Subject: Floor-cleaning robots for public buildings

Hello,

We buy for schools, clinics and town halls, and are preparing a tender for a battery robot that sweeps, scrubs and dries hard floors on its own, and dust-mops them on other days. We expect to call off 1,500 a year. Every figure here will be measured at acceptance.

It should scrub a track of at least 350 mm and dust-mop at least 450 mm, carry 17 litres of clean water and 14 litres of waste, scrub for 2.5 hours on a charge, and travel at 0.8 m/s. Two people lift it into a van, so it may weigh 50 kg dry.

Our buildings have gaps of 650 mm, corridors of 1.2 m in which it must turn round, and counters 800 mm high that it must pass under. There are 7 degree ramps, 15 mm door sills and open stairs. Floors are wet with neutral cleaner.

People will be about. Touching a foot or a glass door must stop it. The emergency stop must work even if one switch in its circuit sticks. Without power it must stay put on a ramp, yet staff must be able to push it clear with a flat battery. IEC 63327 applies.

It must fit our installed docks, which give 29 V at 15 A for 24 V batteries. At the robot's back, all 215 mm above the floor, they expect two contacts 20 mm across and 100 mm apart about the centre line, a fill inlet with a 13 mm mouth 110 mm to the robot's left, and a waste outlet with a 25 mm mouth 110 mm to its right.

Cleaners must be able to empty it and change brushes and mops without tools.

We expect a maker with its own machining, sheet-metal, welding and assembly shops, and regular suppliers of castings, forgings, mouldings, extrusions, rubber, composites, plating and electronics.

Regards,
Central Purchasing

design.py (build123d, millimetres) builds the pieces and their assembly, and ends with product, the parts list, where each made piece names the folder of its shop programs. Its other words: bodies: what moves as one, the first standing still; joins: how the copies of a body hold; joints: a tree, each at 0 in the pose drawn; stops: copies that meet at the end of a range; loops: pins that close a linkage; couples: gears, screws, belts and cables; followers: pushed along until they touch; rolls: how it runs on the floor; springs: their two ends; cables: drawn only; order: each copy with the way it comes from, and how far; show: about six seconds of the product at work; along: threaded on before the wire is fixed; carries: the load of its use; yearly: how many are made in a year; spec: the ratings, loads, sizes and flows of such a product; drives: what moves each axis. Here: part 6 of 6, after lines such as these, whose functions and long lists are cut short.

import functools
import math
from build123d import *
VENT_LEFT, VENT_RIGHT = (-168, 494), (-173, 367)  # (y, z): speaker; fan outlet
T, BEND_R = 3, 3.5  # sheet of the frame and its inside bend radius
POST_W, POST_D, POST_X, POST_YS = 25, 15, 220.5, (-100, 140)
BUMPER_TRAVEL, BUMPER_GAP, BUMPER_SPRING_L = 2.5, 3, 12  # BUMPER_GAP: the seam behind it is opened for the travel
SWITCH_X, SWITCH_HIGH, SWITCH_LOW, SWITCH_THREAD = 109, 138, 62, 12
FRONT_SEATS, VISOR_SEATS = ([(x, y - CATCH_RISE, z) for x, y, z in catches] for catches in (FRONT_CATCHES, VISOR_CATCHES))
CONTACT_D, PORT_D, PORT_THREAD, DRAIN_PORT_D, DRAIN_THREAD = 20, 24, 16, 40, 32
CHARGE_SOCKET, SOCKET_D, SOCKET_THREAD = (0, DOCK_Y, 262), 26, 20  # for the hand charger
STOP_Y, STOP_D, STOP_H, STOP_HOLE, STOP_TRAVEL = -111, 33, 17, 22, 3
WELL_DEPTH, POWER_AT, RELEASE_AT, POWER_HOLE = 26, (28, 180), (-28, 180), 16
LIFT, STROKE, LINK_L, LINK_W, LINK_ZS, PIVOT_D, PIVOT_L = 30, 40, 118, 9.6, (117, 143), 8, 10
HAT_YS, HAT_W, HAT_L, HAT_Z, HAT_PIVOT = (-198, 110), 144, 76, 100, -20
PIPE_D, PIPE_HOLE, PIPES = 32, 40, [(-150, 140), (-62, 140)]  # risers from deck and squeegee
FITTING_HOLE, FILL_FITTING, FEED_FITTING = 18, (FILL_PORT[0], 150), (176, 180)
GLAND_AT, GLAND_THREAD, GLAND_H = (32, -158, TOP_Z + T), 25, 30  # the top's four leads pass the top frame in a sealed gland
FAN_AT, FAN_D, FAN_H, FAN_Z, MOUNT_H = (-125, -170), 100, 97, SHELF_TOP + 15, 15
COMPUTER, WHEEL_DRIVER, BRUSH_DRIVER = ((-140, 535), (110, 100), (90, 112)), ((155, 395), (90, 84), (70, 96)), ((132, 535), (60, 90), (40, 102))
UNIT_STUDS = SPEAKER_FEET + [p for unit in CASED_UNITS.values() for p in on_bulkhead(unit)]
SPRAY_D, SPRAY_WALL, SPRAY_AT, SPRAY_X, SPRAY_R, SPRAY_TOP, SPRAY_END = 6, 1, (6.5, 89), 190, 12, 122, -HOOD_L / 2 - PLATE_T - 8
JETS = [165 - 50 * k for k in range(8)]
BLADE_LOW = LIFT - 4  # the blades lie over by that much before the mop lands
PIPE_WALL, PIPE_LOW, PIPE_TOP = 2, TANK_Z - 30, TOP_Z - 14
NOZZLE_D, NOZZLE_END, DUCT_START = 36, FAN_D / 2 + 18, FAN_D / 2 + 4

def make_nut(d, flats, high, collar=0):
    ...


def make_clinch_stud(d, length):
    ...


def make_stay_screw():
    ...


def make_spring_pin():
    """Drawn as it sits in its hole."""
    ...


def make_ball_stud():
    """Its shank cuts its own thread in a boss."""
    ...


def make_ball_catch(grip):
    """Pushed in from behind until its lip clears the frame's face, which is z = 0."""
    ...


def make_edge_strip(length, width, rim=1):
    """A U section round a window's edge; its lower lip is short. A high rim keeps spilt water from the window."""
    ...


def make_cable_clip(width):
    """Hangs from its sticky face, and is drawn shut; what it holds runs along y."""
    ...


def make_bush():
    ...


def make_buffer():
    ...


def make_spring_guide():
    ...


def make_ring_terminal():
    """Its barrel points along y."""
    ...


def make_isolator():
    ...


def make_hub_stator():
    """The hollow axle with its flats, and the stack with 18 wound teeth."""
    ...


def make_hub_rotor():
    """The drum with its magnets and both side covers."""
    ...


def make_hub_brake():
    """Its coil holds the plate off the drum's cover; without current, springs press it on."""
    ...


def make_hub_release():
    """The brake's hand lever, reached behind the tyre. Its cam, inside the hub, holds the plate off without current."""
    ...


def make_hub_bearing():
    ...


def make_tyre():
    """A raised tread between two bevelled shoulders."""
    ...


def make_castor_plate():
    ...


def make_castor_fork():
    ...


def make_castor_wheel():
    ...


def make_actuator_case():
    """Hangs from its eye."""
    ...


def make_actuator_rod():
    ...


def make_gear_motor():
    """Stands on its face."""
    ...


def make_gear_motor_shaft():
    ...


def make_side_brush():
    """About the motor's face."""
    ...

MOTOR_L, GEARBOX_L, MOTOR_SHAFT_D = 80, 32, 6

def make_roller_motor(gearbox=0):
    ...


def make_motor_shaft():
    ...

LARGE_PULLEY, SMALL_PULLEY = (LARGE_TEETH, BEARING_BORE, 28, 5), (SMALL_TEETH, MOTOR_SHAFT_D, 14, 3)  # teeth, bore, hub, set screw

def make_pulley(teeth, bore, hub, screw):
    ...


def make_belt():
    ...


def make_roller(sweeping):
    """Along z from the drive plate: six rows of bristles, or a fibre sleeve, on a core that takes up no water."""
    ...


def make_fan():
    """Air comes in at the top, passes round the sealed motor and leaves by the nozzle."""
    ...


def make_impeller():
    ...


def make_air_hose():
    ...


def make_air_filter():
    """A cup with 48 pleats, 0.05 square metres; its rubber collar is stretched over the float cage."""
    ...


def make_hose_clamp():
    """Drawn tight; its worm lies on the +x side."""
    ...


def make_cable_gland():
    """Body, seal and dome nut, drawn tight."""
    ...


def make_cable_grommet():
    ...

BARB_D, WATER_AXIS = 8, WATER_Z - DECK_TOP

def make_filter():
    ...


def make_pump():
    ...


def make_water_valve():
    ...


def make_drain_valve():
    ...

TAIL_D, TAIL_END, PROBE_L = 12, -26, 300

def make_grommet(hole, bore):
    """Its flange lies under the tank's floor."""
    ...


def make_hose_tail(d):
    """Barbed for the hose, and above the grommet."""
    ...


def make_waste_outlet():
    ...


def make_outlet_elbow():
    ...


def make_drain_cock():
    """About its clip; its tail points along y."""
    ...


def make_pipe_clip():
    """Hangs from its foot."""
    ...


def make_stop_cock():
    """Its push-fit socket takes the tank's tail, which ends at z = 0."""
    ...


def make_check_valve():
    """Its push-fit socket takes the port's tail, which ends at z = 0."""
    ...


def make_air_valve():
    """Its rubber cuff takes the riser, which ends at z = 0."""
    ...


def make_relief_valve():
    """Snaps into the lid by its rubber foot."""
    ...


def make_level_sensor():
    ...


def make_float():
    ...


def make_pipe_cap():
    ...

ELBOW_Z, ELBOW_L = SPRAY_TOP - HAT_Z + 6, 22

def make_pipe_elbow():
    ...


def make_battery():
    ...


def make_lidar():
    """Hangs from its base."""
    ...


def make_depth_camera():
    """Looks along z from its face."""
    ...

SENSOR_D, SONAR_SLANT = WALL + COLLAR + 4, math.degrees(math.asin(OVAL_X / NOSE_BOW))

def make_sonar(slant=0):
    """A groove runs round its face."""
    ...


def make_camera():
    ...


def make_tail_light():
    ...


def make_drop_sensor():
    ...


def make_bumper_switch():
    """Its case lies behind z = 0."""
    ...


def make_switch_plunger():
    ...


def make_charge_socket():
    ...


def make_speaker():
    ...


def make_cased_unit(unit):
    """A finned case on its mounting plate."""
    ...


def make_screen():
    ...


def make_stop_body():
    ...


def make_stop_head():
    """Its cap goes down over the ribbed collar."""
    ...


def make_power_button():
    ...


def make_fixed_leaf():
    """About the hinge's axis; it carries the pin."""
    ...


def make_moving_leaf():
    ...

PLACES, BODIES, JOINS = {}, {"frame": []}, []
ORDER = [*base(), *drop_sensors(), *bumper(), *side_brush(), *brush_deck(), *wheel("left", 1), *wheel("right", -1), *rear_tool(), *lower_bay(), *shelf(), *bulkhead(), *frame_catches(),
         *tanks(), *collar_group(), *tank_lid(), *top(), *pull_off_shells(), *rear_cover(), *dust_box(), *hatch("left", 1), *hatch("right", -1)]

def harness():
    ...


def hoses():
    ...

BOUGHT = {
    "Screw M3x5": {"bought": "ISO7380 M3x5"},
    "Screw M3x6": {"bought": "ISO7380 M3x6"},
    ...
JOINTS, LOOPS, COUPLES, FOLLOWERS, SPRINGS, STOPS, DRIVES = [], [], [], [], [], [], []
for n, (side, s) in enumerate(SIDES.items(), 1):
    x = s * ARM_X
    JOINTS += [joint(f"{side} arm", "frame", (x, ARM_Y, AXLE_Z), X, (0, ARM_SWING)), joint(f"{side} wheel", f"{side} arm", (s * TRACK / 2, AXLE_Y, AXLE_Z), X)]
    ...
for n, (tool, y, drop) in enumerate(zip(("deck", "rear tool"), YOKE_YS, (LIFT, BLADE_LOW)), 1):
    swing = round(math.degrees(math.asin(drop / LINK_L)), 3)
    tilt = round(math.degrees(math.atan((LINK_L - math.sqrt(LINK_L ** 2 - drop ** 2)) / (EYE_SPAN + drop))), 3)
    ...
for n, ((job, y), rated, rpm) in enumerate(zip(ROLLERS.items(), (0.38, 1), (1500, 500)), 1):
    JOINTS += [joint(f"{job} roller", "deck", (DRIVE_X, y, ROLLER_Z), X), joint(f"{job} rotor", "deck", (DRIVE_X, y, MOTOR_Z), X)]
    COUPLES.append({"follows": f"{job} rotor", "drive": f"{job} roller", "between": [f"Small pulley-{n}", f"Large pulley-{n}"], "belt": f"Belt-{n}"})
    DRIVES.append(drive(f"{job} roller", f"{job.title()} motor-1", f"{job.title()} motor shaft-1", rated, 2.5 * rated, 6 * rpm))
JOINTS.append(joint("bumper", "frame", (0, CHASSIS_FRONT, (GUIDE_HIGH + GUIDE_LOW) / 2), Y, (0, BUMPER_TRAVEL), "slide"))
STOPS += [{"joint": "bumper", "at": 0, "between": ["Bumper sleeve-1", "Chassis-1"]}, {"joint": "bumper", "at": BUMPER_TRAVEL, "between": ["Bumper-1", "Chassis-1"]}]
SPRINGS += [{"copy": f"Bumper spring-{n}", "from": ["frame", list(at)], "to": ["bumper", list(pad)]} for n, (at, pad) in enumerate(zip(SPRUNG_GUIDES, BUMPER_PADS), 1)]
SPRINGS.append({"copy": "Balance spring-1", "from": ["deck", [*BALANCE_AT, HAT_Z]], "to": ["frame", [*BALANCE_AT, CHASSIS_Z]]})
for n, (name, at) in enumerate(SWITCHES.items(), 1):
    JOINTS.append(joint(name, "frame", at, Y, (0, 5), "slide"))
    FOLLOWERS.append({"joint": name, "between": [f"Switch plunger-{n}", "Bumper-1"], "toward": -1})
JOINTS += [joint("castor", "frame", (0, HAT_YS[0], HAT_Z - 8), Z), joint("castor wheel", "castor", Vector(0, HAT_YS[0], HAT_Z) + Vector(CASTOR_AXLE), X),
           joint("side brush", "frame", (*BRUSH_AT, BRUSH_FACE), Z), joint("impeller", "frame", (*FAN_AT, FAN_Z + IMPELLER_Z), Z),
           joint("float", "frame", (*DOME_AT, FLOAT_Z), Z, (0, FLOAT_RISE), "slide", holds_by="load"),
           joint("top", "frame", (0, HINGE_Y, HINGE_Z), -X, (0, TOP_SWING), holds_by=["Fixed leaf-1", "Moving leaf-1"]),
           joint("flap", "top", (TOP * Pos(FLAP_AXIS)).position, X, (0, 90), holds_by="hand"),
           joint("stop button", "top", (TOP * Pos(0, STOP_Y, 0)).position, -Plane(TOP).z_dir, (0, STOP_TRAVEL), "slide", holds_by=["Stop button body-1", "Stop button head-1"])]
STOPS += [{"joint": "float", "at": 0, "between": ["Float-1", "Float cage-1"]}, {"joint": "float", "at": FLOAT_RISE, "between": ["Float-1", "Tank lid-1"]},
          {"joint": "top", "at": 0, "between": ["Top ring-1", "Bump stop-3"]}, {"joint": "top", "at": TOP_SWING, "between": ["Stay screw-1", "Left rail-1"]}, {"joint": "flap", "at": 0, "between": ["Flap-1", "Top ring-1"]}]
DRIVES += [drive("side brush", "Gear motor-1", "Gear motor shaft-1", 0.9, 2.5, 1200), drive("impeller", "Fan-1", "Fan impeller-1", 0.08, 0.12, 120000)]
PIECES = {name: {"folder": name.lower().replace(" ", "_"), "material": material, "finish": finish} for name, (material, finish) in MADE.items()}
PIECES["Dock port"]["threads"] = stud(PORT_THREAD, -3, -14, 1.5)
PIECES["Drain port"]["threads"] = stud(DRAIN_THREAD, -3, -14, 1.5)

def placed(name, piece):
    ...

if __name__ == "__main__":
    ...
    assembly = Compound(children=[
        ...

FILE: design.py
        *placed("Stud M5x12", make_clinch_stud(5, 12)),  # Stud M5x12
        *placed("Stud M5x16", make_clinch_stud(5, 16)),  # Stud M5x16
        *placed("Stud M5x25", make_clinch_stud(5, 25)),  # Stud M5x25
        *placed("Stay screw", make_stay_screw()),  # Stay screw
        *placed("Spring pin", make_spring_pin()),  # Spring pin
        *placed("Ball stud", make_ball_stud()),  # Ball stud
        *placed("Short catch", make_ball_catch(T)),  # Short catch
        *placed("Long catch", make_ball_catch(POST_W)),  # Long catch
        *placed("Edge strip 60x50", make_edge_strip(60, 50)),  # Edge strip 60x50
        *placed("Edge strip 90x50", make_edge_strip(90, 50)),  # Edge strip 90x50
        *placed("Edge strip 36x40", make_edge_strip(36, 40)),  # Edge strip 36x40
        *placed("Edge strip 26x64", make_edge_strip(26, 64)),  # Edge strip 26x64
        *placed("Edge strip 144x64", make_edge_strip(144, 64)),  # Edge strip 144x64
        *placed("Edge strip 52x86", make_edge_strip(52, 86, 7)),  # Edge strip 52x86
        *placed("Cable clip", make_cable_clip(60)),  # Cable clip
        *placed("Hose clip", make_cable_clip(13)),  # Hose clip
        *placed("Cable gland", make_cable_gland()),  # Cable gland
        *placed("Gland nut", make_nut(GLAND_THREAD, 32, 6)),  # Gland nut
        *placed("Bush", make_bush()),  # Bush
        *placed("Buffer", make_buffer()),  # Buffer
        *placed("Spring guide", make_spring_guide()),  # Spring guide
        *placed("Isolator", make_isolator()),  # Isolator
        *placed("Hub motor stator", make_hub_stator()),  # Hub motor stator
        *placed("Hub motor brake", make_hub_brake()),  # Hub motor brake
        *placed("Hub motor release", make_hub_release()),  # Hub motor release
        *placed("Hub motor rotor", make_hub_rotor()),  # Hub motor rotor
        *placed("Hub motor bearing", make_hub_bearing()),  # Hub motor bearing
        *placed("Tyre", make_tyre()),  # Tyre
        *placed("Castor plate", make_castor_plate()),  # Castor plate
        *placed("Castor fork", make_castor_fork()),  # Castor fork
        *placed("Castor wheel", make_castor_wheel()),  # Castor wheel
        *placed("Actuator case", make_actuator_case()),  # Actuator case
        *placed("Actuator rod", make_actuator_rod()),  # Actuator rod
        *placed("Gear motor", make_gear_motor()),  # Gear motor
        *placed("Gear motor shaft", make_gear_motor_shaft()),  # Gear motor shaft
        *placed("Side brush", make_side_brush()),  # Side brush
        *placed("Sweeping motor", make_roller_motor()),  # Sweeping motor
        *placed("Sweeping motor shaft", make_motor_shaft()),  # Sweeping motor shaft
        *placed("Scrubbing motor", make_roller_motor(GEARBOX_L)),  # Scrubbing motor
        *placed("Scrubbing motor shaft", make_motor_shaft()),  # Scrubbing motor shaft
        *placed("Large pulley", make_pulley(*LARGE_PULLEY)),  # Large pulley
        *placed("Small pulley", make_pulley(*SMALL_PULLEY)),  # Small pulley
        *placed("Belt", make_belt()),  # Belt
        *placed("Sweeping roller", make_roller(sweeping=True)),  # Sweeping roller
        *placed("Scrubbing roller", make_roller(sweeping=False)),  # Scrubbing roller
        *placed("Fan", make_fan()),  # Fan
        *placed("Fan impeller", make_impeller()),  # Fan impeller
        *placed("Air hose", make_air_hose()),  # Air hose
        *placed("Air filter", make_air_filter()),  # Air filter
        *placed("Hose clamp", make_hose_clamp()),  # Hose clamp
        *placed("Cable grommet", make_cable_grommet()),  # Cable grommet
        *placed("Water filter", make_filter()),  # Water filter
        *placed("Pump", make_pump()),  # Pump
        *placed("Water valve", make_water_valve()),  # Water valve
        *placed("Drain valve", make_drain_valve()),  # Drain valve
        *placed("Waste outlet", make_waste_outlet()),  # Waste outlet
        *placed("Outlet elbow", make_outlet_elbow()),  # Outlet elbow
        *placed("Drain cock", make_drain_cock()),  # Drain cock
        *placed("Pipe clip", make_pipe_clip()),  # Pipe clip
        *placed("Stop cock", make_stop_cock()),  # Stop cock
        *placed("Small grommet", make_grommet(FITTING_HOLE, TAIL_D)),  # Small grommet
        *placed("Large grommet", make_grommet(PIPE_HOLE, PIPE_D)),  # Large grommet
        *placed("Large tail", make_hose_tail(TAIL_D)),  # Large tail
        *placed("Small tail", make_hose_tail(BARB_D)),  # Small tail
        *placed("Check valve", make_check_valve()),  # Check valve
        *placed("Air valve", make_air_valve()),  # Air valve
        *placed("Relief valve", make_relief_valve()),  # Relief valve
        *placed("Level sensor", make_level_sensor()),  # Level sensor
        *placed("Float", make_float()),  # Float
        *placed("Pipe cap", make_pipe_cap()),  # Pipe cap
        *placed("Pipe elbow", make_pipe_elbow()),  # Pipe elbow
        *placed("Battery", make_battery()),  # Battery
        *placed("Lidar", make_lidar()),  # Lidar
        *placed("Depth camera", make_depth_camera()),  # Depth camera
        *placed("Front sonar", make_sonar(SONAR_SLANT)),  # Front sonar
        *placed("Sonar", make_sonar()),  # Sonar
        *placed("Camera", make_camera()),  # Camera
        *placed("Tail light", make_tail_light()),  # Tail light
        *placed("Drop sensor", make_drop_sensor()),  # Drop sensor
        *placed("Bumper switch", make_bumper_switch()),  # Bumper switch
        *placed("Switch plunger", make_switch_plunger()),  # Switch plunger
        *placed("Switch nut", make_nut(SWITCH_THREAD, 14, 3)),  # Switch nut
        *placed("Ring terminal", make_ring_terminal()),  # Ring terminal
        *placed("Charge socket", make_charge_socket()),  # Charge socket
        *placed("Socket nut", make_nut(SOCKET_THREAD, 24, 3)),  # Socket nut
        *placed("Drain port nut", make_nut(DRAIN_THREAD, 38, 7)),  # Drain port nut
        *placed("Speaker", make_speaker()),  # Speaker
        *placed("Computer", make_cased_unit(COMPUTER)),  # Computer
        *placed("Wheel driver", make_cased_unit(WHEEL_DRIVER)),  # Wheel driver
        *placed("Brush driver", make_cased_unit(BRUSH_DRIVER)),  # Brush driver
        *placed("Screen", make_screen()),  # Screen
        *placed("Stop button body", make_stop_body()),  # Stop button body
        *placed("Stop button head", make_stop_head()),  # Stop button head
        *placed("Stop button nut", make_nut(STOP_HOLE, 27, 5)),  # Stop button nut
        *placed("Power button", make_power_button()),  # Power button
        *placed("Release button", make_power_button()),  # Release button
        *placed("Button nut", make_nut(POWER_HOLE, 19, 3)),  # Button nut
        *placed("Fixed leaf", make_fixed_leaf()),  # Fixed leaf
        *placed("Moving leaf", make_moving_leaf()),  # Moving leaf
    ])

product = {
    "name": "Autonomous floor scrubber and sweeper",
    "yearly": 1500,
    "pieces": {**PIECES, **BOUGHT},
    "bodies": BODIES,
    "joins": JOINS,
    "joints": JOINTS,
    "stops": STOPS,
    "loops": LOOPS,
    "couples": COUPLES,
    "followers": FOLLOWERS,
    "springs": SPRINGS,
    "drives": DRIVES,
    "rolls": {"along": [0, -1, 0], "wheels": [["left wheel", "Tyre-1"], ["right wheel", "Tyre-2"], ["castor wheel", "Castor wheel-1"]]},
    # Battery, 24 V 40 Ah: through the 40 A fuse on the power board. Dock contacts and the hand charger's socket, 29 V 15 A: through a 20 A fuse and an ideal diode,
    #   so that a flat or switched-off robot charges and the battery never feeds the contacts.
    # Drive rail, 24 V 30 A, through two relays in series. Each coil runs through a contact of its own in the stop button, and a switch of the controller; the first relay
    #   charges the drivers through 15 ohm before the second closes, and the controller reads the volts behind each, so that it finds a welded contact:
    #   wheel driver (2 x 7 A, 15 A peak; one cable to each hub motor with its encoder and brake), brush driver (2 x 3.5 A, 10 A fuse; one cable to each roller motor with its Hall sensors),
    #   fan (9 A at full speed, 15 A fuse; the controller slows it until the whole robot draws 346 W), and through a 5 A fuse the control board's bridges and switches: side brush 1 A, two lifts 1 A each, pump, water valve, drain valve, two air valves.
    # Brakes, 24 V 2 x 0.33 A: from the logic rail through the stop button's first and third contacts in series, and a switch on the control board; their lead joins the hub motors' cables at the wheel driver.
    #   To push a stopped or switched-off robot, the release button under the flap is held: it feeds the brakes straight from the battery, through a 2 A fuse of its own, and a diode keeps that from the relays.
    #   With a dead battery, the lever on each hub frees its wheel; at each start the controller drives against the brakes, and so finds a lever that was left down.
    # Logic rail, through a 5 A fuse and the power button: the tail light; stepped down to 12 V 3 A for the computer and its screen; from its ports the lidar, two depth cameras, two cameras and the speaker.
    #   On the control board it is stepped down to 5 V for the controller, its four ultrasonic sensors, six drop sensors, two pairs of bumper switches and two level probes.
    #   CAN joins computer, control board, both drivers and the battery's gauge, whose count of the charge sends the robot to its dock.
    "cables": harness() + hoses(),
    "order": ORDER,
    "show": [{"move": {"deck lift": LIFT, "rear tool lift": BLADE_LOW, "side brush": 360, "sweeping roller": 360, "scrubbing roller": 180}, "seconds": 1.5},
             {"move": {"roll": 600, "side brush": 1800, "sweeping roller": 2160, "scrubbing roller": 1080, "impeller": 3600}, "seconds": 3, "steady": True},
             {"move": {"bumper": BUMPER_TRAVEL}, "seconds": 0.2}, {"move": {"bumper": 0, "deck lift": 0, "rear tool lift": 0}, "seconds": 1}, {"move": {"top": 70}, "seconds": 1}, {"move": {"top": 0}, "seconds": 1}],
    "carries": [{"on": ["Clean tank-1"], "newtons": 167}, {"on": ["Waste tank-1"], "newtons": 137}],
    "spec": {"size": [None, 585, 718], "grams": 50000, "volts": 24, "watts": 346, "run_hours": 2.5,
             "flows": [{"of": "water", "bar": 1, "in": [SPRAY_X, SPRAY_AT[0] + 2 - ELBOW_L, HAT_Z + ELBOW_Z], "out": [JETS[-1], *SPRAY_AT], "bore": 3},
                       {"of": "air", "bar": 0.15, "in": [*PIPES[1], PIPE_LOW + 3], "out": [FAN_AT[0] - NOZZLE_END + 3, FAN_AT[1], VENT_RIGHT[1]], "open": {"float": 0}, "bore": 6}]},
}
